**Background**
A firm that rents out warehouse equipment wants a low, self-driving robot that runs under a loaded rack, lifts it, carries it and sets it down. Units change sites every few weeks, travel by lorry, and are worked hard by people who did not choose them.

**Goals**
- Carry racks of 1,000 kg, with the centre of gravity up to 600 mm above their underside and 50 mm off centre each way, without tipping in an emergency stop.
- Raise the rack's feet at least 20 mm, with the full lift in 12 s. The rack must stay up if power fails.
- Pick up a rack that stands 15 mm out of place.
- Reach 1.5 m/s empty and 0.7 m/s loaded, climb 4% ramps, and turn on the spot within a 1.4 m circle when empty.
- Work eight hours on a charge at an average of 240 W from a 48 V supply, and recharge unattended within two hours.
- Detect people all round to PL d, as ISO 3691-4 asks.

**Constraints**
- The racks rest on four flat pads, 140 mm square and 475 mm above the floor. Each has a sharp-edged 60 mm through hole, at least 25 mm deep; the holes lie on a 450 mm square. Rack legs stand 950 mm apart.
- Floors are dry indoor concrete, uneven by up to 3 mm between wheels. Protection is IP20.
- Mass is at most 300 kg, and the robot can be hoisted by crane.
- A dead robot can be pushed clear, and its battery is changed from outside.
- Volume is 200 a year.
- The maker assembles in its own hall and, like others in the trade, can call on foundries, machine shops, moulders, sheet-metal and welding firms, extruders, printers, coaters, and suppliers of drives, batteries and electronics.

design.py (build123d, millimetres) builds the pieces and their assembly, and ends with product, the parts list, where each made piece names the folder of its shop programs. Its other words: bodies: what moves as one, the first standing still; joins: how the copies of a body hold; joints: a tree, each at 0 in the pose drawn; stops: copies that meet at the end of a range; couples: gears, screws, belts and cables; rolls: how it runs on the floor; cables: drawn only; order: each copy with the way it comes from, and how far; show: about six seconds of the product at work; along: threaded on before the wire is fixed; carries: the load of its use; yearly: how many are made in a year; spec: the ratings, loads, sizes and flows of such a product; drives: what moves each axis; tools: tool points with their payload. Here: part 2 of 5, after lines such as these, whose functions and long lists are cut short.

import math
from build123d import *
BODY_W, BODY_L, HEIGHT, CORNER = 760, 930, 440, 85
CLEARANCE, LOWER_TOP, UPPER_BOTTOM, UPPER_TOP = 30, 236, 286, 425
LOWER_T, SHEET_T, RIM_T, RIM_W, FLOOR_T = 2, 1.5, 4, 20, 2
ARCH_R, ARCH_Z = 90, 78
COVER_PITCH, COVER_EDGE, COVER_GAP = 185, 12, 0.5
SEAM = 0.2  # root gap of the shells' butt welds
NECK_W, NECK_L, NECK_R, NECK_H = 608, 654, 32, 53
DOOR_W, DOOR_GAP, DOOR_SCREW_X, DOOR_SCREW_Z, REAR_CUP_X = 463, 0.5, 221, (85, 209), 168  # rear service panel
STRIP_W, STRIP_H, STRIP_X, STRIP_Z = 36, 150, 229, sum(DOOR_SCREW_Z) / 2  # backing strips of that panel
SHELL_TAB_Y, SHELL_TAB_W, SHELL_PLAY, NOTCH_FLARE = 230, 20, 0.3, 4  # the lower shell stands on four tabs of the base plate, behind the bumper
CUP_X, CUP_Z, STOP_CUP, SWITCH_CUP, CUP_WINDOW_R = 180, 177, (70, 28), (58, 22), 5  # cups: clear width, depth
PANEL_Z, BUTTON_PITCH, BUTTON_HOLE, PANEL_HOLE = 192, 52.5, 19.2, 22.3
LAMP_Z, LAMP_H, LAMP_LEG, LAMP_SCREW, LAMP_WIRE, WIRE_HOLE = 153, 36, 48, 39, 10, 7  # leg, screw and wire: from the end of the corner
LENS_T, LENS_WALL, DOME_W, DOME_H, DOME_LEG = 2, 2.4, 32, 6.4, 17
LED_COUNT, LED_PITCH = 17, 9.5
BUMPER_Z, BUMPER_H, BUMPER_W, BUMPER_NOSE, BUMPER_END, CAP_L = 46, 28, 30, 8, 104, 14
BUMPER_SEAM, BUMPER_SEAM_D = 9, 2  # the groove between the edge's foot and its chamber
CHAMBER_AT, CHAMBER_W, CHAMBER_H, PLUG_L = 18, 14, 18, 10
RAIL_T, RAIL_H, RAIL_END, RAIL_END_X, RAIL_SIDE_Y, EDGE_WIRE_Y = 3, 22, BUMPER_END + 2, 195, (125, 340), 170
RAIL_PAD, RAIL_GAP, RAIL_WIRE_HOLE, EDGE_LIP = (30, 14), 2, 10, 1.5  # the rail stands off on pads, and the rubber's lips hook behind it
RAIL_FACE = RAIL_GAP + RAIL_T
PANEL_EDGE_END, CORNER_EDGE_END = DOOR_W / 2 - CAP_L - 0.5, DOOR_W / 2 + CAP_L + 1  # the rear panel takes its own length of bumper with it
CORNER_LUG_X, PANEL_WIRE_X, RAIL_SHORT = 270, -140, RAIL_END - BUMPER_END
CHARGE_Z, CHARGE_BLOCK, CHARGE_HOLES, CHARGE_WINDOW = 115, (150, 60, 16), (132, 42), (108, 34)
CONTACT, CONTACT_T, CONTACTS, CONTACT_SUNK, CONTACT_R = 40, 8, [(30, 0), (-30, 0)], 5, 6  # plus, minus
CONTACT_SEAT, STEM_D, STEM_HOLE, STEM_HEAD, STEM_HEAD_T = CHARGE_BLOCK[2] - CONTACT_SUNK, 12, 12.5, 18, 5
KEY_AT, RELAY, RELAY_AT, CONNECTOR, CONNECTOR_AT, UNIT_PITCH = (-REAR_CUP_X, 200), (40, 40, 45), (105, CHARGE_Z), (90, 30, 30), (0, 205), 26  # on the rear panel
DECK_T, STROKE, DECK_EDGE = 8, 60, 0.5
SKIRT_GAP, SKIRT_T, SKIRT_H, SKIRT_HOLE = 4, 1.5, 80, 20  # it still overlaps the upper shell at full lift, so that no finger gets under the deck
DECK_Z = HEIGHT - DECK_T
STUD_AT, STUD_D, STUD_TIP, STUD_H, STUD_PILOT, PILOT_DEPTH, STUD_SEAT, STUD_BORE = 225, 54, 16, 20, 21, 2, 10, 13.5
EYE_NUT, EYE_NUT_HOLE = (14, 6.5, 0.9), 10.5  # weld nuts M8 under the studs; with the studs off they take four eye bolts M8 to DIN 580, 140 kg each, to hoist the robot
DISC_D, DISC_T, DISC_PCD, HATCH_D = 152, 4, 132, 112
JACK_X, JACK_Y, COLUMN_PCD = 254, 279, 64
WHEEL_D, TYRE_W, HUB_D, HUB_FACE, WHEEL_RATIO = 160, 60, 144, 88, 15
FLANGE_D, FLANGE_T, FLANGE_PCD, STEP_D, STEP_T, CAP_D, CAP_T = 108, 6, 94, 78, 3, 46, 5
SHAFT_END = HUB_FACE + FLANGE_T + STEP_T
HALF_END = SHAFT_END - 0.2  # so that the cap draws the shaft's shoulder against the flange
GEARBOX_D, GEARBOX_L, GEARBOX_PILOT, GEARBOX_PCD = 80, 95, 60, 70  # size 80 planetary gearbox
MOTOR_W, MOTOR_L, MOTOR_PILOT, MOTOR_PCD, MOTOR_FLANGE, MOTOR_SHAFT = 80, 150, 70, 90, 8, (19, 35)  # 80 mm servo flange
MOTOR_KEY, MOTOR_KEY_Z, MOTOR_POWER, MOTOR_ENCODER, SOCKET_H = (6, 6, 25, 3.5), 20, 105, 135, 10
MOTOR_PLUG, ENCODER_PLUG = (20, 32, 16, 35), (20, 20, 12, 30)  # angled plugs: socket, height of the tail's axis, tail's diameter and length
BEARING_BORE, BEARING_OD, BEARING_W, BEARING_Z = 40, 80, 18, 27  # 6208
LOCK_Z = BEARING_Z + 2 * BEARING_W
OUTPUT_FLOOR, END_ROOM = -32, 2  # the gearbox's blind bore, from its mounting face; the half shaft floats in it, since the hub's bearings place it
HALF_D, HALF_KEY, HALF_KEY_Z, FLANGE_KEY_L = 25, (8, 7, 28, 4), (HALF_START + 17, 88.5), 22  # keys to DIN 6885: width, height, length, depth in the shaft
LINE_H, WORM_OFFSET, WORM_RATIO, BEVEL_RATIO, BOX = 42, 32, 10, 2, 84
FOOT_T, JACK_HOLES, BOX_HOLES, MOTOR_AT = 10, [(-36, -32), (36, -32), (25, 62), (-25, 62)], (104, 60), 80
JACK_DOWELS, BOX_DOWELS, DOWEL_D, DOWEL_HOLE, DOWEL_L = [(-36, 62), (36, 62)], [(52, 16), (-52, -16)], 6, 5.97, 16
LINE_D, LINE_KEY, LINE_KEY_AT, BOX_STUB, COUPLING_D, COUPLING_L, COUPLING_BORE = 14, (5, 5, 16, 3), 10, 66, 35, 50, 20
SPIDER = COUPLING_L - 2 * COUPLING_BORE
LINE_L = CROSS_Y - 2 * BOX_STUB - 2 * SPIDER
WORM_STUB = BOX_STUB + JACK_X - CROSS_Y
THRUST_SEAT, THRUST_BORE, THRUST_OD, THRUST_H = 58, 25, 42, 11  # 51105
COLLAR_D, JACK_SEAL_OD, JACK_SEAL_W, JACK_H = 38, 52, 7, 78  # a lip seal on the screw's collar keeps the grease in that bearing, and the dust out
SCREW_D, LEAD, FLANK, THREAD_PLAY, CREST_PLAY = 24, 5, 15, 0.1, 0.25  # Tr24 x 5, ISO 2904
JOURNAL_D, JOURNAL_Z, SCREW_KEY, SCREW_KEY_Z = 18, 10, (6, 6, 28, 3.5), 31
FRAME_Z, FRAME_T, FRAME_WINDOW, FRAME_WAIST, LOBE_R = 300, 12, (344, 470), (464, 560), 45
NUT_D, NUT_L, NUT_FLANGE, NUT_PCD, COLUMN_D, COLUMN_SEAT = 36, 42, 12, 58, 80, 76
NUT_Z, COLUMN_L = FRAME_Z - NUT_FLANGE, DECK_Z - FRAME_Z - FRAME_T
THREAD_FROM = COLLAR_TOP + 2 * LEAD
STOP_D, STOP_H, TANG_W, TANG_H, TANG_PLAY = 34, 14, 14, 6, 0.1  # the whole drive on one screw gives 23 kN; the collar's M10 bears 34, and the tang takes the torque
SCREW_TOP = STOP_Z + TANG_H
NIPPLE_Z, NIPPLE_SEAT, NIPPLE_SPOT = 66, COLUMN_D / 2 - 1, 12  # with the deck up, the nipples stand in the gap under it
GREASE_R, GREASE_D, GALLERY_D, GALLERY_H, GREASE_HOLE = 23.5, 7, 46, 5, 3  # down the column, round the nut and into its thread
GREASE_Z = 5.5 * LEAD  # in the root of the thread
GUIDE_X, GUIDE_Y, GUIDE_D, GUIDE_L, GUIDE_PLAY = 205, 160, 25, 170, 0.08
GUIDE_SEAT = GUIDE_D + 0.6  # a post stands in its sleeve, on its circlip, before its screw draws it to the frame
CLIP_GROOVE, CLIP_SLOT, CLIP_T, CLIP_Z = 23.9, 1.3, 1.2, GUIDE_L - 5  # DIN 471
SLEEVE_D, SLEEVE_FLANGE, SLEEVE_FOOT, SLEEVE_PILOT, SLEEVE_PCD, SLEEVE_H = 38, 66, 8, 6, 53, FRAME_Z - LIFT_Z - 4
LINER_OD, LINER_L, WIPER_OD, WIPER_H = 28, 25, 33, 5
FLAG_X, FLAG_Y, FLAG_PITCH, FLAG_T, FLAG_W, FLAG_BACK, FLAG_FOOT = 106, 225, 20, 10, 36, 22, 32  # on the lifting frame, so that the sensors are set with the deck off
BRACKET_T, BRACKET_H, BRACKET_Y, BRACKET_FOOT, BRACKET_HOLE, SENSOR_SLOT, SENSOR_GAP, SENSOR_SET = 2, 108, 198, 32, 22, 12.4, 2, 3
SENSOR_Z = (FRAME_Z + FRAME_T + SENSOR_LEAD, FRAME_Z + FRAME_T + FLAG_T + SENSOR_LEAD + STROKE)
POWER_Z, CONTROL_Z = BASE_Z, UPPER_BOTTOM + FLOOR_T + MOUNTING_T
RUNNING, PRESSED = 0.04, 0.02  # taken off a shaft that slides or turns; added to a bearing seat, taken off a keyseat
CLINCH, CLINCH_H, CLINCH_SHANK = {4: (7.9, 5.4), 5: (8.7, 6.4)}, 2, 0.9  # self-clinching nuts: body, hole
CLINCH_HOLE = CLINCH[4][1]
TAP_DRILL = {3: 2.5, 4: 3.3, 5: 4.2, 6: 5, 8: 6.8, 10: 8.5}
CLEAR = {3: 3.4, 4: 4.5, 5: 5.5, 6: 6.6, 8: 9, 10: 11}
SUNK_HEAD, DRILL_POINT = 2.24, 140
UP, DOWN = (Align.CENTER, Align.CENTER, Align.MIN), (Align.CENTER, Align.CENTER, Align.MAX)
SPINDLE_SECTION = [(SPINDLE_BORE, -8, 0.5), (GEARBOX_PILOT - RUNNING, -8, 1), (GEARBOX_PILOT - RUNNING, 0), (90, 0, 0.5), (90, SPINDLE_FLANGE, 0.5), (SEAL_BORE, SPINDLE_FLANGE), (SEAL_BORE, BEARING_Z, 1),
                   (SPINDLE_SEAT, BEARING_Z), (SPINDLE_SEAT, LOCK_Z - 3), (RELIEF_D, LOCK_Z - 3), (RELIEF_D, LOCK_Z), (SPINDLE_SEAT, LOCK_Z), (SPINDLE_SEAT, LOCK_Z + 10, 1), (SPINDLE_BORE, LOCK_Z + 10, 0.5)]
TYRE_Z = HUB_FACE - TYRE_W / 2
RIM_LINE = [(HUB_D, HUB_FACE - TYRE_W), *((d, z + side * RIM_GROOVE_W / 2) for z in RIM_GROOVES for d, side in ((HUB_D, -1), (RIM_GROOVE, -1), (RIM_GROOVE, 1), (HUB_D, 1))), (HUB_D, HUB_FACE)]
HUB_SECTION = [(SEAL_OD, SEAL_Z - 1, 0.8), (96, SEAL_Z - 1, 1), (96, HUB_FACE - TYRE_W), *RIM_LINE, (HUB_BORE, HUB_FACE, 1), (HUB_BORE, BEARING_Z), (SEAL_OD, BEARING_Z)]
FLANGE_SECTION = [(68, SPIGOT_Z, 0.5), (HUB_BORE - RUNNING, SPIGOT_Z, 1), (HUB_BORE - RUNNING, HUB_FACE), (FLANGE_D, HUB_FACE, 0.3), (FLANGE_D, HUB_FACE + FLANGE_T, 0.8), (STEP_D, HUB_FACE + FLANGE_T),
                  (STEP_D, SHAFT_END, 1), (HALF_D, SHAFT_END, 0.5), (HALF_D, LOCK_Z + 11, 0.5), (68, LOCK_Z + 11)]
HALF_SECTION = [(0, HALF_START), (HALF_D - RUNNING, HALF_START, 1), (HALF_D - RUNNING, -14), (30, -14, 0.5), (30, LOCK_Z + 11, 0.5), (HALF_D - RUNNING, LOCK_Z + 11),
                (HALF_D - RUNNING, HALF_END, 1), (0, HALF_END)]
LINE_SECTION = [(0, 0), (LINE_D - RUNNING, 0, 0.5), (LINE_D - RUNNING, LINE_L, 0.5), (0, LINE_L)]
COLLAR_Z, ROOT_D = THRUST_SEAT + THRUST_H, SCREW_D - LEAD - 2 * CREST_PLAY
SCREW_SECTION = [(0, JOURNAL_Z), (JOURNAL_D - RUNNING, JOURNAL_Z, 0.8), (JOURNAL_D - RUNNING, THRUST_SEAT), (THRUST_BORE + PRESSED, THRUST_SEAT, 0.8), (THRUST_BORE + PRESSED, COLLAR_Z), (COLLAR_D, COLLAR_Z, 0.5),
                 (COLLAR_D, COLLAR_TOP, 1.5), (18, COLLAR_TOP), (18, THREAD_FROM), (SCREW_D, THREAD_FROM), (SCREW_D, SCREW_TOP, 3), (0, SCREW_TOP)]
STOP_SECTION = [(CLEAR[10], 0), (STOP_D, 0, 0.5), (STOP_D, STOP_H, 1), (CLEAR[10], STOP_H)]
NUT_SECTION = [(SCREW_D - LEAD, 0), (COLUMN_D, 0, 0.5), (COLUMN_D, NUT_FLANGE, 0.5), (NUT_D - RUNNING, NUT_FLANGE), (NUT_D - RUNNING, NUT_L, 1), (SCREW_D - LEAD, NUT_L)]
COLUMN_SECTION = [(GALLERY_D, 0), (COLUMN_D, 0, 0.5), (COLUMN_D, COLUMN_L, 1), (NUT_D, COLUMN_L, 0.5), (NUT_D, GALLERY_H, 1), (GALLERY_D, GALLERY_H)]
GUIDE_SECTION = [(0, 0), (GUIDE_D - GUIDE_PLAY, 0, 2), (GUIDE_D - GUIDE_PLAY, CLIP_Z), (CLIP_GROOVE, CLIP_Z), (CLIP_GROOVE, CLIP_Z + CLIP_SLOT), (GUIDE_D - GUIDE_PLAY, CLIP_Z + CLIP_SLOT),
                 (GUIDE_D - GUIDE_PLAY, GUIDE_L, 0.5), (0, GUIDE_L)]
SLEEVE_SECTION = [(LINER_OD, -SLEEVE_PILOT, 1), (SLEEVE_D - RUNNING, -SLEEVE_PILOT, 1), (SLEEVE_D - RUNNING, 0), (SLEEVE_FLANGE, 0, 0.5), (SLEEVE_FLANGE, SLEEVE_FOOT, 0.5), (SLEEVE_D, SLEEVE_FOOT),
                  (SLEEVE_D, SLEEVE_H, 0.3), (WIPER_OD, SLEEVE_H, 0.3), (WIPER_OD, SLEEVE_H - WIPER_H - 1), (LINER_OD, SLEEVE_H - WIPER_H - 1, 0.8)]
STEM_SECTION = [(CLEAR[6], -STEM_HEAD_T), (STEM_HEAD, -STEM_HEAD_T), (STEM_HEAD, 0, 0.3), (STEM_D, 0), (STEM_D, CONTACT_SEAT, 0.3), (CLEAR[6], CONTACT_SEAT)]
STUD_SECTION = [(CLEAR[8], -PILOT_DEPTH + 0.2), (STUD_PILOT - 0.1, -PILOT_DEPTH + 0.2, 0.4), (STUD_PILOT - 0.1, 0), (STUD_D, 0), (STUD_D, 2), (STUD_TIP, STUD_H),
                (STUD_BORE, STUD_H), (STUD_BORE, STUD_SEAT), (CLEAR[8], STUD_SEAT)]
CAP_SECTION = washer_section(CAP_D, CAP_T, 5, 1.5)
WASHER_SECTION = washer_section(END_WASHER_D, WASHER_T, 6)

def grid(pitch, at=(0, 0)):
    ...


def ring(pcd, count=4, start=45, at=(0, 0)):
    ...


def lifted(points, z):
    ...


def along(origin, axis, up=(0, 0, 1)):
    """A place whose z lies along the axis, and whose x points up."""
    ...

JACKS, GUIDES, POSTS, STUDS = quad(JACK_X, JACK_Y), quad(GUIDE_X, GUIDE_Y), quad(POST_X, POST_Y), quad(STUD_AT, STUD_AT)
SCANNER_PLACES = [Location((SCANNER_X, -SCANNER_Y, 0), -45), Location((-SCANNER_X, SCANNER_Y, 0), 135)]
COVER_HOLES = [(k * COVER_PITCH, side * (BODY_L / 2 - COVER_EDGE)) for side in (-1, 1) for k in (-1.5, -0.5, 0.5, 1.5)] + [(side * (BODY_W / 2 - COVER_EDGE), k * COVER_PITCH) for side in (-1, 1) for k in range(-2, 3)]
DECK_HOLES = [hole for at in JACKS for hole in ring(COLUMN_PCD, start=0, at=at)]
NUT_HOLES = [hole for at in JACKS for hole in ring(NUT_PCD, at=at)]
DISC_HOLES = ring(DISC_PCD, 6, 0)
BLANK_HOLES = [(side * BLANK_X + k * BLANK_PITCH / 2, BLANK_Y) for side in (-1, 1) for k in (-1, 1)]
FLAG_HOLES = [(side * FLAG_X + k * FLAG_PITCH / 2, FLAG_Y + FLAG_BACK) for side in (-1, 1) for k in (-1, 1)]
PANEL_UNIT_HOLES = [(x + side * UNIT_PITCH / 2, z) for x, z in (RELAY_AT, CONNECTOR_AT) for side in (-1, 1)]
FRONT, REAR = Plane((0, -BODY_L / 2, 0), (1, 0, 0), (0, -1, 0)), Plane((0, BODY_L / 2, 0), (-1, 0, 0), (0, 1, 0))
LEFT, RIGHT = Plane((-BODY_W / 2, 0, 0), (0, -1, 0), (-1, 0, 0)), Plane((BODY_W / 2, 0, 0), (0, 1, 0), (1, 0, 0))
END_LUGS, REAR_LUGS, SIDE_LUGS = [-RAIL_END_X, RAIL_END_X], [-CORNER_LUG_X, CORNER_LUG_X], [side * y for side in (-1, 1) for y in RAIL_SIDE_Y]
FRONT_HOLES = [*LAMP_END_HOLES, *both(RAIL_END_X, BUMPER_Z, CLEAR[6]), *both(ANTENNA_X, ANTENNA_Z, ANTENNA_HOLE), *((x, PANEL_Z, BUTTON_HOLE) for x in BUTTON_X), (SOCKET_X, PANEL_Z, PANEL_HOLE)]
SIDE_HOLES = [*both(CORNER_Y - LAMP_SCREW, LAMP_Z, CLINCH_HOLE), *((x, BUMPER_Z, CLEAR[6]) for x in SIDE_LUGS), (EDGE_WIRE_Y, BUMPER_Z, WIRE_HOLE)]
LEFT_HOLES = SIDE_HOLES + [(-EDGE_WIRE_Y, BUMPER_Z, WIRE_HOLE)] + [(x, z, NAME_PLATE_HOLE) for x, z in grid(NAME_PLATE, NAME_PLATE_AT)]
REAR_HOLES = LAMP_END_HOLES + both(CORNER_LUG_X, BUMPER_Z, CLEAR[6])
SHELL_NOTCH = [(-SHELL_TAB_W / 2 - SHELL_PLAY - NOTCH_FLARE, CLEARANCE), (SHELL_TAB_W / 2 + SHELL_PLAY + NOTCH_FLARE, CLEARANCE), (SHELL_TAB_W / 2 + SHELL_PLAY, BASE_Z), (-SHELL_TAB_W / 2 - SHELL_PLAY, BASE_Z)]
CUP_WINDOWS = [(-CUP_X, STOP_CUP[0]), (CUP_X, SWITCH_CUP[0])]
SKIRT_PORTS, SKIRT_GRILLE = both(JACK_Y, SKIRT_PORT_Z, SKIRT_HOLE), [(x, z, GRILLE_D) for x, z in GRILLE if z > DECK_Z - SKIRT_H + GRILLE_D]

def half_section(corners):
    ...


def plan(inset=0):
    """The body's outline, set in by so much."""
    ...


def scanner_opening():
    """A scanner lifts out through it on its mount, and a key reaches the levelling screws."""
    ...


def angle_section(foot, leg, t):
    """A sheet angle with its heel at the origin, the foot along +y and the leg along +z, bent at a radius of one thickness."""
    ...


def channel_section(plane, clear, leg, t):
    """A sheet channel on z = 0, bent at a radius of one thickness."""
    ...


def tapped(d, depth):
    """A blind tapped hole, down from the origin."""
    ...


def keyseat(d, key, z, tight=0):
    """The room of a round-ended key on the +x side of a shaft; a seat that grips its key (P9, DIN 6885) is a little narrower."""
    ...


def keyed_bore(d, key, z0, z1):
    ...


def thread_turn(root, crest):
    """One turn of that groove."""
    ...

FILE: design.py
# Wheel drives

def make_motor():
    """The flange lies on z = 0, the shaft points to +z and the sockets to +x."""
    with BuildPart() as motor:
        Box(MOTOR_W, MOTOR_W, MOTOR_L, align=DOWN)
        chamfer(motor.edges().filter_by(Axis.Z), 3)
        with Locations(*lifted(ring(MOTOR_PCD + 16), -MOTOR_FLANGE)):
            Box(30, 30, MOTOR_L, align=DOWN, mode=Mode.SUBTRACT)  # room for the driver
        Cylinder(MOTOR_PILOT / 2, 3, align=UP)
        with Locations(*[along((MOTOR_W / 2, 0, -z), (1, 0, 0)) for z in (MOTOR_POWER, MOTOR_ENCODER)]):
            Cylinder(MOTOR_PLUG[0] / 2, SOCKET_H, align=UP)
        with Locations(*ring(MOTOR_PCD)):
            Hole(CLEAR[6] / 2)
        revolve(half_section([(0, -140), (20.1, -140), (20.1, -120), (56, -120), (56, -104), (42, -104), (42, -19.9), (20.1, -19.9), (20.1, 3), (0, 3)]), Axis.Z, mode=Mode.SUBTRACT)
    return motor.part


def make_motor_rotor():
    with BuildPart() as rotor:
        revolve(half_section([(0, -139.9), (20, -139.9), (20, -116), (54, -116), (54, -108), (20, -108), (20, -98), (41, -98), (41, -20), (20, -20), (20, 3),
                              (MOTOR_SHAFT[0], 3), (*MOTOR_SHAFT, 1), (0, MOTOR_SHAFT[1])]), Axis.Z)  # brake disc, magnets, shaft
        add(keyseat(MOTOR_SHAFT[0], MOTOR_KEY, MOTOR_KEY_Z))
    return rotor.part


def make_wheel_gearbox():
    with BuildPart() as case:
        Cylinder(GEARBOX_D / 2, GEARBOX_L, align=DOWN)
        Cylinder(GEARBOX_PILOT / 2 - RUNNING / 2, 3, align=UP)
        with BuildSketch(Plane.XY.offset(-GEARBOX_L)):
            RectangleRounded(MOTOR_W + 2, MOTOR_W + 2, 6)
        extrude(amount=30)
        revolve(half_section([(0, -GEARBOX_L), (MOTOR_PILOT + RUNNING, -GEARBOX_L), (MOTOR_PILOT + RUNNING, 4 - GEARBOX_L), (34.1, 4 - GEARBOX_L), (34.1, -72.1), (52.1, -72.1), (52.1, -61.9), (34.1, -61.9), (34.1, -54), (67, -54), (67, -39.9),
                              (40.1, -39.9), (40.1, 3), (0, 3)]), Axis.Z, mode=Mode.SUBTRACT)
        with Locations(*ring(GEARBOX_PCD), *[Location((x, y, -GEARBOX_L), (180, 0, 0)) for x, y in ring(MOTOR_PCD)]):
            Cylinder(6 / 2, 15, align=DOWN, mode=Mode.SUBTRACT)
    return case.part


def make_wheel_gearbox_output():
    with BuildPart() as carrier:
        revolve(half_section([(13, -53.9), (66, -53.9), (66, -40), (40, -40), (40, 3, 0.5), (0, 3), (0, -42), (13, -42)]), Axis.Z)
        add(keyed_bore(HALF_D, HALF_KEY, OUTPUT_FLOOR, 3), mode=Mode.SUBTRACT)
    return carrier.part


def make_wheel_gearbox_input():
    with BuildPart() as sun:
        seat = MOTOR_SHAFT[1] - GEARBOX_L
        revolve(half_section([(MOTOR_SHAFT[0], 5 - GEARBOX_L, 0.5), (34, 5 - GEARBOX_L), (34, -72), (52, -72), (52, -62), (34, -62), (34, -55), (12, -55), (12, -42.1),
                              (0, -42.1), (0, seat + 1), (MOTOR_SHAFT[0], seat + 1)]), Axis.Z)
        add(keyed_bore(MOTOR_SHAFT[0], MOTOR_KEY, -GEARBOX_L, seat + 1), mode=Mode.SUBTRACT)
    return sun.part


def make_spindle():
    with BuildPart() as spindle:
        revolve(half_section(SPINDLE_SECTION), Axis.Z)
        with Locations(*ring(GEARBOX_PCD)):
            Hole(CLEAR[6] / 2)
    return spindle.part


HUB_HOLES, HUB_TAP = ring(FLANGE_PCD, 6, 30), 12


def make_wheel_hub():
    with BuildPart() as hub:
        revolve(half_section(HUB_SECTION), Axis.Z)
        with Locations(*lifted(HUB_HOLES, HUB_FACE)):
            add(tapped(5, HUB_TAP), mode=Mode.SUBTRACT)
    return hub.part


def make_tyre():
    """Crowned, which also gives the mould its draft."""
    with BuildPart() as tyre:
        revolve(half_section([(WHEEL_D - 1, TYRE_Z - TYRE_W / 2, 1.5), (WHEEL_D, TYRE_Z), (WHEEL_D - 1, HUB_FACE, 1.5), *RIM_LINE[::-1]]), Axis.Z)
    return tyre.part


def make_drive_flange():
    with BuildPart() as flange:
        revolve(half_section(FLANGE_SECTION), Axis.Z)
        add(keyed_bore(HALF_D, HALF_KEY, LOCK_Z, SHAFT_END), mode=Mode.SUBTRACT)
        with Locations(*lifted(HUB_HOLES, HUB_FACE + FLANGE_T)):
            CounterSinkHole(CLEAR[5] / 2, SUNK_HEAD * 5 / 2, counter_sink_angle=90)
    return flange.part


HALF_TAP = 14


def make_half_shaft():
    with BuildPart() as shaft:
        revolve(half_section(HALF_SECTION), Axis.Z)
        add([keyseat(HALF_D, HALF_KEY, z, PRESSED) for z in HALF_KEY_Z], mode=Mode.SUBTRACT)
        with Locations((0, 0, HALF_END)):
            add(tapped(5, HALF_TAP), mode=Mode.SUBTRACT)
    return shaft.part


def make_hub_cap():
    with BuildPart() as cap:
        revolve(half_section(CAP_SECTION), Axis.Z)
    return cap.part


def make_bearing_inner():
    with BuildPart() as inner:
        revolve(half_section([(BEARING_BORE, 0, 0.8), (52, 0), (52, BEARING_W), (BEARING_BORE, BEARING_W, 0.8)]), Axis.Z)
        with Locations(*lifted(ring(60, 9), BEARING_W / 2)):
            Sphere(6)
    return inner.part


def make_bearing_outer():
    with BuildPart() as outer:
        revolve(half_section([(68, 0), (BEARING_OD, 0, 0.8), (BEARING_OD, BEARING_W, 0.8), (68, BEARING_W)]), Axis.Z)
        with Locations((0, 0, BEARING_W / 2)):
            Torus(30, 6.05, mode=Mode.SUBTRACT)
    return outer.part


def lip_seal(bore, outside, width):
    with BuildPart() as seal:
        revolve(half_section([(bore + 3, 0), (outside, 0, 0.5), (outside, width, 0.5), (outside - 2.4, width), (outside - 2.4, 0.3 * width), (bore + 4, 0.3 * width),
                              (bore + 4, 0.9 * width), (bore + 2, 0.9 * width), (bore, 0.7 * width)]), Axis.Z)
    return seal.part


def make_wheel_nut():
    with BuildPart() as nut:
        revolve(half_section([(BEARING_BORE, 0), (50, 0), (58, 2.5), (58, 9, 0.5), (BEARING_BORE, 9)]), Axis.Z)
        with PolarLocations(29, 4):
            Box(5, 6, 20, mode=Mode.SUBTRACT)
    return nut.part


def parallel_key(key):
    with BuildPart() as piece:
        with BuildSketch():
            SlotOverall(key[2], key[0])
        extrude(amount=key[1])
        chamfer(piece.faces().sort_by(Axis.Z)[0].edges() + piece.faces().sort_by(Axis.Z)[-1].edges(), 0.3)
    return piece.part


def make_flange_key():
    """Form AB: its seat runs out at the shaft's end, where the cap shuts it in."""
    with BuildPart() as key:
        add(parallel_key(HALF_KEY))
        split(bisect_by=Plane.YZ.offset(FLANGE_KEY_L - HALF_KEY[2] / 2), keep=Keep.BOTTOM)
    return key.part


# Lift

def make_jack_case():
    """The screw stands on the z axis, and the worm lies along x on the +y side."""
    with BuildPart() as case:
        with BuildSketch():
            with Locations((0, 15)):
                RectangleRounded(90, 114, 8)
            with Locations(*JACK_HOLES):
                Circle(CLEAR[8] / 2, mode=Mode.SUBTRACT)
            with Locations(*JACK_DOWELS):
                Circle((DOWEL_D + PRESSED) / 2, mode=Mode.SUBTRACT)
        extrude(amount=FOOT_T)
        Cylinder(36, JACK_H, align=UP)
        with BuildSketch(Plane.YZ):
            with Locations((WORM_OFFSET, LINE_H)):
                Circle(20)
                Rectangle(24, LINE_H, align=(Align.CENTER, Align.MAX))
        extrude(amount=43, both=True)
        revolve(half_section([(0, 0), (31, 0), (31, JOURNAL_Z), (28.1, JOURNAL_Z), (28.1, 34), (49, 34), (49, 50), (28.1, 50), (28.1, THRUST_SEAT),
                              (THRUST_OD + 1, THRUST_SEAT), (THRUST_OD + 1, JACK_H - JACK_SEAL_W - 1), (THRUST_OD + 3, JACK_H - JACK_SEAL_W), (JACK_SEAL_OD, JACK_H - JACK_SEAL_W),
                              (JACK_SEAL_OD, JACK_H - 0.5), (JACK_SEAL_OD + 1, JACK_H), (0, JACK_H)]), Axis.Z, mode=Mode.SUBTRACT)
        with Locations(along((0, WORM_OFFSET, LINE_H), (1, 0, 0))):
            Cylinder(7.55, 90, mode=Mode.SUBTRACT)
            with Locations((0, 0, -34), (0, 0, 34)):
                Cylinder(12.05, 8.2, mode=Mode.SUBTRACT)  # the worm's bearings
    return case.part


def make_jack_wheel():
    with BuildPart() as wheel:
        revolve(half_section([(0, JOURNAL_Z), (28, JOURNAL_Z), (28, 34.1), (48, 34.1, 1), (48, 49.9, 1), (28, 49.9), (28, THRUST_SEAT - 0.2), (0, THRUST_SEAT - 0.2)]), Axis.Z)
        add(keyed_bore(JOURNAL_D, SCREW_KEY, 0, THRUST_SEAT), mode=Mode.SUBTRACT)
    return wheel.part


def make_jack_worm():
    with BuildPart() as worm:
        revolve(half_section([(0, -43), (15, -43), (15, -38), (24, -38), (24, -30), (15, -30), (15, 30), (24, 30), (24, 38), (15, 38), (15, 46), (LINE_D, 46), (LINE_D, WORM_STUB, 0.5), (0, WORM_STUB)]), Axis.Z)
    return worm.part


def bevel_case(motor_flange):
    """The through shaft lies along x, and the pinion comes from +y."""
    with BuildPart() as case:
        Box(BOX, BOX, BOX)
        chamfer(case.edges().filter_by(Axis.Z) + case.faces().sort_by(Axis.Z)[-1].edges(), 4)
        with BuildSketch(Plane.XY.offset(-LINE_H)):
            RectangleRounded(BOX_HOLES[0] + 20, BOX - 4, 8)
            with Locations(*grid(BOX_HOLES)):
                Circle(CLEAR[8] / 2, mode=Mode.SUBTRACT)
            with Locations(*BOX_DOWELS):
                Circle((DOWEL_D + PRESSED) / 2, mode=Mode.SUBTRACT)
        extrude(amount=FOOT_T)
        Box(62, 62, 62, mode=Mode.SUBTRACT)
        Cylinder(8.55, BOX, rotation=(0, 90, 0), mode=Mode.SUBTRACT)
        if motor_flange:
            with Locations((0, (MOTOR_AT + BOX / 2) / 2, 0)):
                Box(MOTOR_W, MOTOR_AT - BOX / 2, MOTOR_W)
            with Locations(along((0, MOTOR_AT, 0), (0, 1, 0))):
                Cylinder((MOTOR_PILOT + RUNNING) / 2, 4, align=DOWN, mode=Mode.SUBTRACT)
                Cylinder(16.05, MOTOR_AT - BOX / 2 + 4, align=DOWN, mode=Mode.SUBTRACT)
                with Locations(*ring(MOTOR_PCD)):
                    Cylinder(6 / 2, 15, align=DOWN, mode=Mode.SUBTRACT)
        with Locations(along((0, 0, 0), (0, 1, 0))):
            Cylinder(8.55, BOX, align=UP, mode=Mode.SUBTRACT)
    return case.part


def make_bevel_shaft():
    with BuildPart() as shaft:
        revolve(half_section([(0, -BOX_STUB), (LINE_D, -BOX_STUB, 0.5), (LINE_D, -44), (17, -44), (17, -30.9), (30, -30.9), (30, -24), (17, -24), (17, 9), (36, 9), (56, 14), (56, 20), (30, 20), (30, 30.9),
                              (17, 30.9), (17, 44), (LINE_D, 44), (LINE_D, BOX_STUB, 0.5), (0, BOX_STUB)]), Axis.Z)  # with the crown wheel's pitch cone
        add([keyseat(LINE_D, LINE_KEY, side * (BOX_STUB - LINE_KEY_AT)) for side in (-1, 1)])
    return shaft.part


PINION_CONE = [(0, 18), (17, 18), (27, 28), (27, 30.9), (17, 30.9)]


def make_bevel_pinion():
    with BuildPart() as pinion:
        revolve(half_section([*PINION_CONE, (17, 42.1), (24, 42.1), (24, 45), (LINE_D, 45), (LINE_D, BOX_STUB, 0.5), (0, BOX_STUB)]), Axis.Z)
        add(keyseat(LINE_D, LINE_KEY, BOX_STUB - LINE_KEY_AT))
    return pinion.part


def make_motor_pinion():
    seat = MOTOR_AT - MOTOR_SHAFT[1] - 1
    with BuildPart() as pinion:
        revolve(half_section([*PINION_CONE, (17, 38.1), (32, 38.1), (32, MOTOR_AT - 5), (MOTOR_SHAFT[0], MOTOR_AT - 5, 0.5), (MOTOR_SHAFT[0], seat), (0, seat)]), Axis.Z)
        add(keyed_bore(MOTOR_SHAFT[0], MOTOR_KEY, seat, MOTOR_AT), mode=Mode.SUBTRACT)
    return pinion.part


def coupling(setting):
    """A setting coupling has a slit clamping hub with a plain bore at its +z end, and is tightened at any angle."""
    with BuildPart() as piece:
        Cylinder(COUPLING_D / 2, COUPLING_L)
        chamfer(piece.edges().filter_by(GeomType.CIRCLE), 1)
        with PolarLocations(COUPLING_D / 2, 6, 30):
            Box(3, 4, 2 * SPIDER, mode=Mode.SUBTRACT)  # the spider shows between the jaws
        add([keyed_bore(LINE_D, LINE_KEY, z, z + COUPLING_BORE) for z in (-COUPLING_L / 2, SPIDER / 2)[:2 - setting]], mode=Mode.SUBTRACT)
        if setting:
            with Locations((0, 0, COUPLING_L / 2)):
                Hole(LINE_D / 2, COUPLING_BORE)
                with Locations((0, 0, -COUPLING_BORE / 2)):
                    Box(COUPLING_D, 1.5, COUPLING_BORE, mode=Mode.SUBTRACT)  # the hub's slit
    return piece.part


def make_dowel():
    with BuildPart() as dowel:
        revolve(half_section([(0, 0), (DOWEL_D - 0.6, 0), (DOWEL_D, 1.2), (DOWEL_D, DOWEL_L, 0.4), (0, DOWEL_L)]), Axis.Z)
    return dowel.part


LINE_KEY_Z = (LINE_KEY_AT, LINE_L - LINE_KEY_AT)


def make_line_shaft():
    with BuildPart() as shaft:
        revolve(half_section(LINE_SECTION), Axis.Z)
        add([keyseat(LINE_D, LINE_KEY, z, PRESSED) for z in LINE_KEY_Z], mode=Mode.SUBTRACT)
    return shaft.part


BALL_D, BALL_PCD = 6.35, (THRUST_BORE + THRUST_OD) / 2


def thrust_washer(bore, outside):
    with BuildPart() as washer:
        Cylinder(outside / 2, (THRUST_H - 0.55 * BALL_D) / 2, align=UP)
        Hole(bore / 2)
        fillet(washer.edges().filter_by(GeomType.CIRCLE).group_by(Axis.Z)[0], 0.6)
        with Locations((0, 0, THRUST_H / 2 + 0.02 * BALL_D - 0.02)):
            Torus(BALL_PCD / 2, 0.52 * BALL_D, mode=Mode.SUBTRACT)
    return washer.part


def make_thrust_balls():
    with BuildPart() as balls:
        Cylinder(BALL_PCD / 2 + 0.58 * BALL_D, 0.35 * BALL_D)  # cage
        Hole(BALL_PCD / 2 - 0.58 * BALL_D)
        with PolarLocations(BALL_PCD / 2, 14):
            Sphere(BALL_D / 2)
    return balls.part


SCREW_TAP, STOP_TAP = 14, 24


def make_lift_screw():
    with BuildPart() as screw:
        revolve(half_section(SCREW_SECTION), Axis.Z)
        turn = thread_turn(ROOT_D / 2, SCREW_D / 2 + 0.5)
        add([Pos(0, 0, THREAD_FROM + k * LEAD) * turn for k in range(-1, math.ceil((SCREW_TOP - THREAD_FROM) / LEAD) + 1)], mode=Mode.SUBTRACT)
        add(keyseat(JOURNAL_D, SCREW_KEY, SCREW_KEY_Z, PRESSED), mode=Mode.SUBTRACT)
        with Locations(Location((0, 0, JOURNAL_Z), (180, 0, 0))):
            add(tapped(6, SCREW_TAP), mode=Mode.SUBTRACT)
        with Locations((0, 0, SCREW_TOP)):
            add(tapped(10, STOP_TAP), mode=Mode.SUBTRACT)
            with GridLocations(0, TANG_W - TANG_PLAY + SCREW_D, 1, 2):
                Box(SCREW_D, SCREW_D, TANG_H + 0.5, align=DOWN, mode=Mode.SUBTRACT)  # the tang's flats
    return screw.part


def make_stop_collar():
    with BuildPart() as collar:
        revolve(half_section(STOP_SECTION), Axis.Z)
        Box(STOP_D, TANG_W, TANG_H, align=UP, mode=Mode.SUBTRACT)
    return collar.part


def make_lift_nut():
    with BuildPart() as nut:
        revolve(half_section(NUT_SECTION), Axis.Z)
        turn = thread_turn(SCREW_D / 2 + CREST_PLAY, (SCREW_D - LEAD) / 2 - 0.5)
        add([Pos(0, 0, (k + 0.5) * LEAD) * turn for k in range(-2, math.ceil(NUT_L / LEAD))], mode=Mode.SUBTRACT)
        with Locations(*ring(NUT_PCD)):
            Hole(8 / 2)
        with Locations(along((0, 0, GREASE_Z), (1, 0, 0))):
            Cylinder(GREASE_HOLE / 2, NUT_D, align=UP, mode=Mode.SUBTRACT)
    return nut.part


def make_end_washer():
    with BuildPart() as washer:
        revolve(half_section(WASHER_SECTION), Axis.Z)
    return washer.part


def make_lifting_frame():
    with BuildPart() as frame:
        with BuildSketch() as outline:
            Rectangle(*FRAME_WAIST)
            with Locations(*JACKS):
                Circle(LOBE_R)
            for x, y in JACKS:
                with Locations(Location((x, y), math.degrees(math.atan2(y, x)))):
                    Rectangle(110, 2 * LOBE_R, align=(Align.MAX, Align.CENTER))
            RectangleRounded(*FRAME_WINDOW, 20, mode=Mode.SUBTRACT)
        extrude(outline.sketch, amount=FRAME_T)
        with Locations(*JACKS):
            Hole(NUT_D / 2)
        for d, points in ((CLEAR[8], NUT_HOLES), (4, FLAG_HOLES)):
            with Locations(*points):
                Hole(d / 2)
        with Locations(*[Location((x, y, 0), (180, 0, 0)) for x, y in GUIDES]):
            CounterBoreHole(CLEAR[10] / 2, GUIDE_SEAT / 2, PILOT_DEPTH)
    return frame.part


COLUMN_TAP, GUIDE_TAP, NIPPLE_TAP, GREASE_L = 20, 20, 8, NIPPLE_Z + 5


def make_column():
    with BuildPart() as column:
        revolve(half_section(COLUMN_SECTION), Axis.Z)
        with Locations(*lifted(ring(NUT_PCD), COLUMN_L)):
            CounterBoreHole(CLEAR[8] / 2, 14 / 2, COLUMN_L - COLUMN_SEAT)
        with Locations(*lifted(ring(COLUMN_PCD, start=0), COLUMN_L)):
            add(tapped(8, COLUMN_TAP), mode=Mode.SUBTRACT)
        with Locations((GREASE_R, 0)):
            Cylinder(GREASE_D / 2, GREASE_L, align=UP, mode=Mode.SUBTRACT)
        with Locations(along((NIPPLE_SEAT, 0, NIPPLE_Z), (1, 0, 0))):
            Cylinder(NIPPLE_SPOT / 2, 2, align=UP, mode=Mode.SUBTRACT)
            Cylinder(6 / 2, NIPPLE_TAP, align=DOWN, mode=Mode.SUBTRACT)
            Cylinder(TAP_DRILL[6] / 2, NIPPLE_SEAT - GREASE_R, align=DOWN, mode=Mode.SUBTRACT)
    return column.part


def make_grease_nipple():
    with BuildPart() as nipple:
        with BuildSketch():
            RegularPolygon(7 / 2, 6, major_radius=False)
        extrude(amount=3)
        revolve(half_section([(0, -5.5), (6, -5.5, 0.6), (6, 3), (4.9, 4.4), (4.9, 5.8), (6.5, 6.8), (6.5, 7.9), (3.2, 10.5), (0, 10.5)]), Axis.Z)
        with Locations((0, 0, 3)):
            Cylinder(2.5 / 2, 8.5, align=DOWN, mode=Mode.SUBTRACT)
    return nipple.part


def make_guide_post():
    with BuildPart() as post:
        revolve(half_section(GUIDE_SECTION), Axis.Z)
        with Locations((0, 0, GUIDE_L)):
            add(tapped(10, GUIDE_TAP), mode=Mode.SUBTRACT)
    return post.part


def make_circlip():
    with BuildPart() as clip:
        with BuildSketch():
            with Locations((0, 0.6)):
                Circle(CLIP_GROOVE / 2 + 2.4)
            with Locations((0, -CLIP_GROOVE / 2)):
                RectangleRounded(12.2, 7, 2)  # the lugs
                Rectangle(4.2, 10, mode=Mode.SUBTRACT)
            Circle(CLIP_GROOVE / 2, mode=Mode.SUBTRACT)
            with Locations((-4.1, -13.4), (4.1, -13.4)):
                Circle(1, mode=Mode.SUBTRACT)
        extrude(amount=CLIP_T)
    return clip.part


def make_guide_sleeve():
    with BuildPart() as sleeve:
        revolve(half_section(SLEEVE_SECTION), Axis.Z)
        with Locations(*ring(SLEEVE_PCD)):
            Hole(CLEAR[6] / 2)
    return sleeve.part


def make_guide_bush():
    with BuildPart() as bush:
        revolve(half_section([(GUIDE_D, 0, 0.3), (LINER_OD, 0, 0.5), (LINER_OD, LINER_L, 0.5), (GUIDE_D, LINER_L, 0.3)]), Axis.Z)
    return bush.part


def make_flag():
    """It overhangs the lifting frame; the low sensor reads the lower edge of its face, and the high one the upper."""
    with BuildPart() as flag:
        with BuildSketch():
            RectangleRounded(FLAG_W, FLAG_FOOT, 3, align=(Align.CENTER, Align.MIN))
        extrude(amount=FLAG_T)
        with Locations((-FLAG_PITCH / 2, FLAG_BACK), (FLAG_PITCH / 2, FLAG_BACK)):
            Hole(CLEAR[4] / 2)
    return flag.part


SLOT_L, SLOT_Z = SENSOR_Z[1] - SENSOR_Z[0] + 12 + 2 * SENSOR_SET, sum(SENSOR_Z) / 2 - CONTROL_Z


def make_sensor_bracket():
    with BuildPart() as bracket:
        extrude(angle_section(BRACKET_FOOT, BRACKET_H, BRACKET_T), amount=FLAG_W / 2, both=True)
        with Locations((-FLAG_PITCH / 2, BRACKET_HOLE), (FLAG_PITCH / 2, BRACKET_HOLE)):
            Hole(CLEAR[4] / 2)
        with BuildSketch(Plane.XZ):
            with Locations((0, SLOT_Z)):
                SlotOverall(SLOT_L, SENSOR_SLOT, rotation=90)
        extrude(amount=-BRACKET_T, mode=Mode.SUBTRACT)
    return bracket.part


# Deck

def make_deck():
    with BuildPart() as deck:
        extrude(plan(-SKIRT_GAP - SKIRT_T - DECK_EDGE), amount=DECK_T)
        chamfer(deck.edges().filter_by(Plane.XY), DECK_EDGE)
        with Locations((0, 0, DECK_T)):
            CounterBoreHole(HATCH_D / 2, DISC_D / 2 + 0.5, DISC_T)
            with Locations(*DISC_HOLES):
                Hole(4 / 2)
            with Locations(*STUDS):
                CounterBoreHole(EYE_NUT_HOLE / 2, STUD_PILOT / 2, PILOT_DEPTH)
            for d, hole, points in ((8, CLEAR[8], DECK_HOLES), (4, 4, BLANK_HOLES)):
                with Locations(*points):
                    CounterSinkHole(hole / 2, SUNK_HEAD * d / 2, counter_sink_angle=90)
    return deck.part


def make_skirt():
    """Welded under the deck's edge, outside the upper shell."""
    with BuildPart() as skirt:
        with BuildSketch(Plane.XY.offset(DECK_Z - SKIRT_H)) as outline:
            add(plan(-SKIRT_GAP - SKIRT_T))
            add(plan(-SKIRT_GAP), mode=Mode.SUBTRACT)
            with Locations((0, BODY_L / 2 + SKIRT_GAP)):
                Rectangle(SEAM, 20, mode=Mode.SUBTRACT)
        extrude(outline.sketch, amount=SKIRT_H)
        for wall, holes in ((FRONT, SKIRT_GRILLE), (LEFT, SKIRT_PORTS), (RIGHT, SKIRT_PORTS)):
            extrude(wall_holes(wall, holes), amount=SKIRT_GAP + SKIRT_T, dir=wall.z_dir, mode=Mode.SUBTRACT)
    return skirt.part


def make_skirt_plug():
    """Pushed in from outside; the skirt's outer face is z = 0."""
    with BuildPart() as plug:
        revolve(half_section([(0, -SKIRT_T - 1.5), (SKIRT_HOLE, -SKIRT_T - 1.5), (SKIRT_HOLE + 3, -SKIRT_T), (SKIRT_HOLE, -SKIRT_T), (SKIRT_HOLE, 0), (SKIRT_HOLE + 6, 0),
                              (SKIRT_HOLE + 6, 2, 0.5), (0, 2)]), Axis.Z)
    return plug.part


def make_eye_nut():
    with BuildPart() as nut:
        add(panel_nut(8, *EYE_NUT[:2]))
        Cylinder(EYE_NUT_HOLE / 2 - 0.05, EYE_NUT[2], align=UP)  # its pilot
        Hole(8 / 2)
    return nut.part


def make_disc():
    with BuildPart() as disc:
        Cylinder(DISC_D / 2, DISC_T, align=UP)
        with Locations(*lifted(DISC_HOLES, DISC_T)):
            CounterSinkHole(CLEAR[4] / 2, SUNK_HEAD * 4 / 2, counter_sink_angle=90)
    return disc.part


def make_stud():
    with BuildPart() as stud:
        revolve(half_section(STUD_SECTION), Axis.Z)
    return stud.part


# Lower tier

def wall_holes(wall, holes):
    with BuildSketch(wall) as sketch:
        for x, z, d in holes:
            with Locations((x, z)):
                Circle(d / 2)
    return sketch.sketch


def make_lower_shell():
    with BuildPart() as shell:
        with BuildSketch(Plane.XY.offset(CLEARANCE)) as outline:
            add(plan())
            add(plan(LOWER_T), mode=Mode.SUBTRACT)
            with Locations((0, BODY_L / 2)):
                Rectangle(DOOR_W + 2 * DOOR_GAP, 20, mode=Mode.SUBTRACT)  # for the rear panel
        extrude(outline.sketch, amount=LOWER_TOP - CLEARANCE)
        with BuildSketch(LEFT, RIGHT):
            with Locations((0, ARCH_Z)):
                Circle(ARCH_R)
                Rectangle(2 * ARCH_R, ARCH_Z, align=(Align.CENTER, Align.MAX))
            with Locations((-SHELL_TAB_Y, 0), (SHELL_TAB_Y, 0)):
                Polygon(*SHELL_NOTCH, align=None)
        extrude(amount=-LOWER_T, mode=Mode.SUBTRACT)
        with BuildSketch(FRONT):
            for x, size in CUP_WINDOWS:
                with Locations((x, CUP_Z)):
                    RectangleRounded(size, size, CUP_WINDOW_R)
        extrude(amount=-LOWER_T, mode=Mode.SUBTRACT)
        for wall, holes in ((FRONT, FRONT_HOLES), (LEFT, LEFT_HOLES), (RIGHT, SIDE_HOLES), (REAR, REAR_HOLES)):
            extrude(wall_holes(wall, holes), amount=LOWER_T, dir=-wall.z_dir, mode=Mode.SUBTRACT)
    return shell.part


def rim(shell_t):
    """The ring welded inside a shell's top edge, which the cover is screwed to."""
    with BuildPart() as piece:
        with BuildSketch() as outline:
            add(plan(shell_t))
            add(plan(shell_t + RIM_W), mode=Mode.SUBTRACT)
        extrude(outline.sketch, amount=RIM_T)
        with Locations(*COVER_HOLES):
            Hole(4 / 2)
    return piece.part


def make_lower_rim():
    return rim(LOWER_T)


def cup_leg(size):
    return size[1] - LOWER_T + SHEET_T


CUP_WING = SHEET_T - 0.3  # the walls widen past the bend to close the corners


def cup(size):
    """A folded recess with its floor on z = 0."""
    clear, leg, t = size[0], cup_leg(size), SHEET_T
    with BuildPart() as piece:
        for plane in (Plane.XZ, Plane.YZ):
            extrude(channel_section(plane, clear, leg, t), amount=clear / 2 - t, both=True)
        with PolarLocations(clear / 2 + t / 2, 4), Locations((0, 0, leg)):
            Box(t, clear - 2 * t + 2 * CUP_WING, leg - 3 * t, align=DOWN)
        Hole(PANEL_HOLE / 2)
    return piece.part


def make_stop_cup():
    return cup(STOP_CUP)


def make_switch_cup():
    return cup(SWITCH_CUP)


DOOR_HOLES = [(side * DOOR_SCREW_X, z) for side in (-1, 1) for z in DOOR_SCREW_Z]


def make_rear_panel():
    with BuildPart() as panel:
        with BuildSketch():
            with Locations((0, CLEARANCE)):
                Rectangle(DOOR_W, LOWER_TOP - CLEARANCE, align=(Align.CENTER, Align.MIN))
            with Locations((REAR_CUP_X, CUP_Z)):
                RectangleRounded(STOP_CUP[0], STOP_CUP[0], CUP_WINDOW_R, mode=Mode.SUBTRACT)
            with Locations((0, CHARGE_Z)):
                RectangleRounded(*CHARGE_WINDOW, 8, mode=Mode.SUBTRACT)
        extrude(amount=LOWER_T)
        for d, points in ((CLEAR[4], DOOR_HOLES + PANEL_UNIT_HOLES), (CLINCH[5][1], [(x, BUMPER_Z) for x in END_LUGS]), (CLINCH_HOLE, grid(CHARGE_HOLES, (0, CHARGE_Z))),
                          (WIRE_HOLE, [(PANEL_WIRE_X, BUMPER_Z)]), (PANEL_HOLE, [KEY_AT])):
            with Locations(*points):
                Hole(d / 2)
    return panel.part


STRIP_HOLES = [(DOOR_SCREW_X - STRIP_X, z - STRIP_Z) for z in DOOR_SCREW_Z]

def make_backing_strip():
    with BuildPart() as strip:
        with BuildSketch():
            RectangleRounded(STRIP_W, STRIP_H, 3)
        extrude(amount=RIM_T)
        with Locations(*STRIP_HOLES):
            Hole(4 / 2)
    return strip.part


def make_slot_cover():
    with BuildPart() as cover:
        with BuildSketch() as outline:
            add(plan(LOWER_T + COVER_GAP))
            RectangleRounded(NECK_W + 2, NECK_L + 2, NECK_R + 1, mode=Mode.SUBTRACT)
            add([place * scanner_opening() for place in SCANNER_PLACES], mode=Mode.SUBTRACT)
        extrude(outline.sketch, amount=SHEET_T)
        with Locations(*COVER_HOLES):
            Hole(CLEAR[4] / 2)
    return cover.part


def make_charge_block():
    with BuildPart() as block:
        Box(*CHARGE_BLOCK, align=UP)
        with BuildSketch(Plane.XY.offset(CHARGE_BLOCK[2])):
            with Locations(*CONTACTS):
                RectangleRounded(CONTACT + 0.4, CONTACT + 0.4, CONTACT_R)
        extrude(amount=-CONTACT_SUNK, mode=Mode.SUBTRACT)
        with Locations(*CONTACTS):
            Hole(STEM_HOLE / 2)
        with Locations(*lifted(grid(CHARGE_HOLES), CHARGE_BLOCK[2])):
            CounterBoreHole(CLEAR[4] / 2, 8 / 2, CONTACT_SUNK)
    return block.part


def make_charge_contact():
    with BuildPart() as contact:
        with BuildSketch():
            RectangleRounded(CONTACT, CONTACT, CONTACT_R)
        extrude(amount=CONTACT_T)
        Hole(6 / 2)
    return contact.part


def make_contact_stem():
    """It passes through the block, so that contact, stem and ring terminal are clamped metal on metal."""
    with BuildPart() as stem:
        revolve(half_section(STEM_SECTION), Axis.Z)
    return stem.part


def clinch_nut(d):
    with BuildPart() as nut:
        Cylinder(CLINCH[d][0] / 2, CLINCH_H, align=UP)
        Cylinder(CLINCH[d][1] / 2, CLINCH_SHANK, align=DOWN)
        Hole(d / 2)
    return nut.part


def make_lead_bush():
    """Pushed in from inside, and flush with the shell's outer face on z = 0."""
    grip = WIRE_HOLE + 0.3
    with BuildPart() as bush:
        revolve(half_section([(4, -9), (6, -9), (WIRE_HOLE, -4), (11, -4), (11, -LOWER_T), (grip, -LOWER_T), (grip, 0, 0.4), (4, 0)]), Axis.Z)
    return bush.part


# Bumpers; each is drawn at the front

RAIL_HOLES = {"front": [(x, BUMPER_Z, CLEAR[5]) for x in END_LUGS], "right": [(-y, BUMPER_Z, CLEAR[5]) for y in RAIL_SIDE_Y],
              "left": [(y, BUMPER_Z, CLEAR[5]) for y in RAIL_SIDE_Y] + [(EDGE_WIRE_Y, BUMPER_Z, RAIL_WIRE_HOLE)]}


def make_bumper_rail():
    with BuildPart() as rail:
        with BuildSketch(Plane.XY.offset(BUMPER_Z)) as outline:
            add(plan(-RAIL_FACE))
            add(plan(-RAIL_GAP), mode=Mode.SUBTRACT)
            with Locations((0, -RAIL_END)):
                Rectangle(2 * BODY_W, BODY_L, align=(Align.CENTER, Align.MIN), mode=Mode.SUBTRACT)
        extrude(outline.sketch, amount=RAIL_H / 2, both=True)
        for wall, name in ((FRONT, "front"), (LEFT, "left"), (RIGHT, "right")):
            extrude(wall_holes(wall, RAIL_HOLES[name]), amount=RAIL_FACE, dir=wall.z_dir, mode=Mode.SUBTRACT)
    return rail.part


CORNER_RAIL_HOLES = {"front": [(-CORNER_LUG_X, BUMPER_Z, CLEAR[5])], "left": RAIL_HOLES["left"]}


def make_corner_rail():
    """The left end of a whole rail; turned over, it serves the other corner."""
    with BuildPart() as rail:
        add(make_bumper_rail())
        split(bisect_by=Plane.YZ.offset(-CORNER_EDGE_END - RAIL_SHORT), keep=Keep.BOTTOM)
        extrude(wall_holes(FRONT, CORNER_RAIL_HOLES["front"]), amount=RAIL_FACE, dir=FRONT.z_dir, mode=Mode.SUBTRACT)
    return rail.part


def make_panel_rail():
    """Drawn flat."""
    with BuildPart() as rail:
        Box(2 * (PANEL_EDGE_END - RAIL_SHORT), RAIL_H, RAIL_T, align=UP)
        for d, xs in ((CLEAR[5], END_LUGS), (RAIL_WIRE_HOLE, [PANEL_WIRE_X])):
            with Locations(*[(x, 0) for x in xs]):
                Hole(d / 2)
    return rail.part


def make_rail_pad():
    with BuildPart() as pad:
        with BuildSketch():
            RectangleRounded(*RAIL_PAD, 2)
        extrude(amount=RAIL_GAP)
        Hole(CLEAR[6] / 2)
    return pad.part


def bumper_outline(grown=0):
    """x is the distance from the shell."""
    with BuildSketch() as outline:
        Rectangle(BUMPER_W + grown, BUMPER_H + 2 * grown, align=(Align.MIN, Align.CENTER))
        fillet(outline.vertices().group_by(Axis.X)[-1], BUMPER_NOSE + grown)
    return outline.sketch


def contact_edge(*corners):
    """The rubber profile, run along the shell with the outside on its left."""
    jaw, hook = RAIL_H / 2 + 0.2, RAIL_GAP - 0.2
    mouth = [(0, jaw), (hook - 0.4, jaw - EDGE_LIP), (hook, jaw - EDGE_LIP), (hook, jaw), (RAIL_FACE, jaw)]  # lead-in, lip, the rail's room
    way = (Vector(corners[1]) - Vector(corners[0])).normalized()
    with BuildPart() as edge:
        with BuildLine(Plane.XY.offset(BUMPER_Z)) as run:
            FilletPolyline(*corners, radius=CORNER) if len(corners) > 2 else Line(*corners)
        with BuildSketch(Plane((*corners[0], BUMPER_Z), (-way.Y, way.X, 0), way)) as section:
            add(bumper_outline())
            with Locations((BUMPER_SEAM, -BUMPER_H / 2), (BUMPER_SEAM, BUMPER_H / 2)):
                Circle(BUMPER_SEAM_D / 2, mode=Mode.SUBTRACT)
            Polygon(*[(u, -v) for u, v in mouth], *mouth[::-1], align=None, mode=Mode.SUBTRACT)
            Rectangle(2 * (RAIL_FACE + 3.5), 10.5, mode=Mode.SUBTRACT)  # for the rail's screws
            with Locations((CHAMBER_AT, 0)):
                RectangleRounded(CHAMBER_W, CHAMBER_H, 4, mode=Mode.SUBTRACT)  # holds the switch strip
        sweep(section.sketch, path=run.wire())
    return edge.part


def make_safety_edge():
    x, y = BODY_W / 2, BODY_L / 2
    return contact_edge((x, -BUMPER_END), (x, -y), (-x, -y), (-x, -BUMPER_END))


def make_corner_edge():
    x, y = BODY_W / 2, BODY_L / 2
    return contact_edge((-CORNER_EDGE_END, -y), (-x, -y), (-x, -BUMPER_END))


def make_panel_edge():
    return contact_edge((PANEL_EDGE_END, -BODY_L / 2), (-PANEL_EDGE_END, -BODY_L / 2))


def make_bumper_cap():
    with BuildPart() as cap:
        extrude(bumper_outline(1), amount=CAP_L)
        chamfer(cap.faces().sort_by(Axis.Z)[-1].edges(), 1.5)
        with BuildSketch():
            with Locations((CHAMBER_AT, 0)):
                RectangleRounded(CHAMBER_W - 0.1, CHAMBER_H - 0.1, 4)
        extrude(amount=-PLUG_L, taper=2)
    return cap.part


# Corner lamps; the corner's centre is the origin and its middle lies on +x

LAMP_ENDS = [Rot(0, 0, 45) * Pos(CORNER, 0), Rot(180, 0, 0) * Rot(0, 0, 45) * Pos(CORNER, 0)]  # x out of the shell, y along the leg
DOME_R = ((DOME_W / 2) ** 2 + DOME_H ** 2) / (2 * DOME_H)


def round_corner(section, leg):
    """A section (x out of the shell, y up) carried round the corner and along both legs."""
    with BuildPart() as band:
        start = Plane((Rot(0, 0, -45) * Pos(CORNER, 0)).position, (1, -1, 0), (-1, -1, 0))
        revolve(start * section, Axis.Z, 90)
        extrude(start * section, amount=leg, dir=start.z_dir)
        extrude((start * section).rotate(Axis.Z, 90), amount=leg, dir=(-1, 1, 0))
    return band.part


def lamp_band(thickness, height, leg, draft=0):
    with BuildSketch() as section:
        Polygon((0, -height / 2), (thickness, draft - height / 2), (thickness, height / 2 - draft), (0, height / 2), align=None)
    return round_corner(section.sketch, leg)


def lens_dome(wall=0):
    with BuildSketch() as section:
        with Locations((LENS_T + DOME_H - DOME_R, 0)):
            Circle(DOME_R - wall)
        Rectangle(DOME_R, 2 * DOME_R, align=(Align.MIN, Align.CENTER), mode=Mode.INTERSECT)
    with BuildPart() as tip:
        with BuildSketch(Plane.XZ) as half:
            add(section.sketch)
            split(bisect_by=Plane.XZ)
        revolve(half.sketch, Axis.X, 180)
    with BuildPart() as dome:
        add(round_corner(section.sketch, DOME_LEG))
        add([end * Pos(0, DOME_LEG) * tip.part for end in LAMP_ENDS])
    return dome.part


def lens_moulding():
    reach, nose = (CORNER + LAMP_LEG) * math.sin(math.radians(45)), LAMP_H / 2 * math.sin(math.radians(45))
    with BuildPart() as lens:
        add(lamp_band(LENS_T, LAMP_H, LAMP_LEG + 5, 0.1))
        with BuildSketch(Plane.YZ):
            Rectangle(2 * (reach - nose), LAMP_H + 1)
            with Locations((nose - reach, 0), (reach - nose, 0)):
                Ellipse(nose, (LAMP_H + 1) / 2)
        extrude(amount=2 * CORNER, mode=Mode.INTERSECT)  # round ends, in line with the mould's pull
        add(lens_dome())
        add(lens_dome(LENS_WALL), mode=Mode.SUBTRACT)
    return lens.part


LENS_SCREWS = [end * along((LENS_T, LAMP_SCREW, 0), (1, 0, 0)) for end in LAMP_ENDS]


def make_lamp_lens():
    with BuildPart() as lens:
        add(lens_moulding())
        with Locations(*LENS_SCREWS):
            Hole(CLEAR[4] / 2, LENS_T + 1)
    return lens.part


def make_led_strip():
    arc = CORNER * math.pi / 4
    with BuildPart() as strip:
        add(lamp_band(0.8, 10, DOME_LEG))
        for k in range(LED_COUNT):
            s = (k - (LED_COUNT - 1) / 2) * LED_PITCH
            bent = max(-arc, min(arc, s))
            with Locations(Rot(0, 0, math.degrees(bent / CORNER)) * Pos(CORNER + 1.8, s - bent)):
                Box(3, 5, 5)
    return strip.part


# Panel units; the panel's face is z = 0

def panel_nut(d, across, height):
    with BuildPart() as nut:
        with BuildSketch():
            RegularPolygon(across / 2, 6, major_radius=False)
            Circle(d / 2, mode=Mode.SUBTRACT)
        extrude(amount=-height)
    return nut.part


BARREL_D, BARREL_L, BLOCK_DEPTH = 22, 13, 47  # 22 mm control units to IEC 60947-5-1
SPIGOT_D, SPIGOT_L = 16, 5  # the contacts push onto it


def control_body(collar, height):
    with BuildPart() as body:
        revolve(half_section([(0, -BARREL_L - SPIGOT_L), (SPIGOT_D, -BARREL_L - SPIGOT_L, 0.5), (SPIGOT_D, -BARREL_L), (BARREL_D, -BARREL_L), (BARREL_D, 0), (collar, 0), (collar, height, 1.2),
                              (18.2, height), (18.2, 6), (20.2, 6), (20.2, -1), (0, -1)]), Axis.Z)
    return body.part


def make_stop_head():
    with BuildPart() as head:
        revolve(half_section([(0, 4), (20, 4), (20, 6), (18, 6), (18, 18), (40, 18, 1.5), (40, 34), (0, 34)]), Axis.Z)
        fillet(head.edges().sort_by(Axis.Z)[-1], 4)
    return head.part
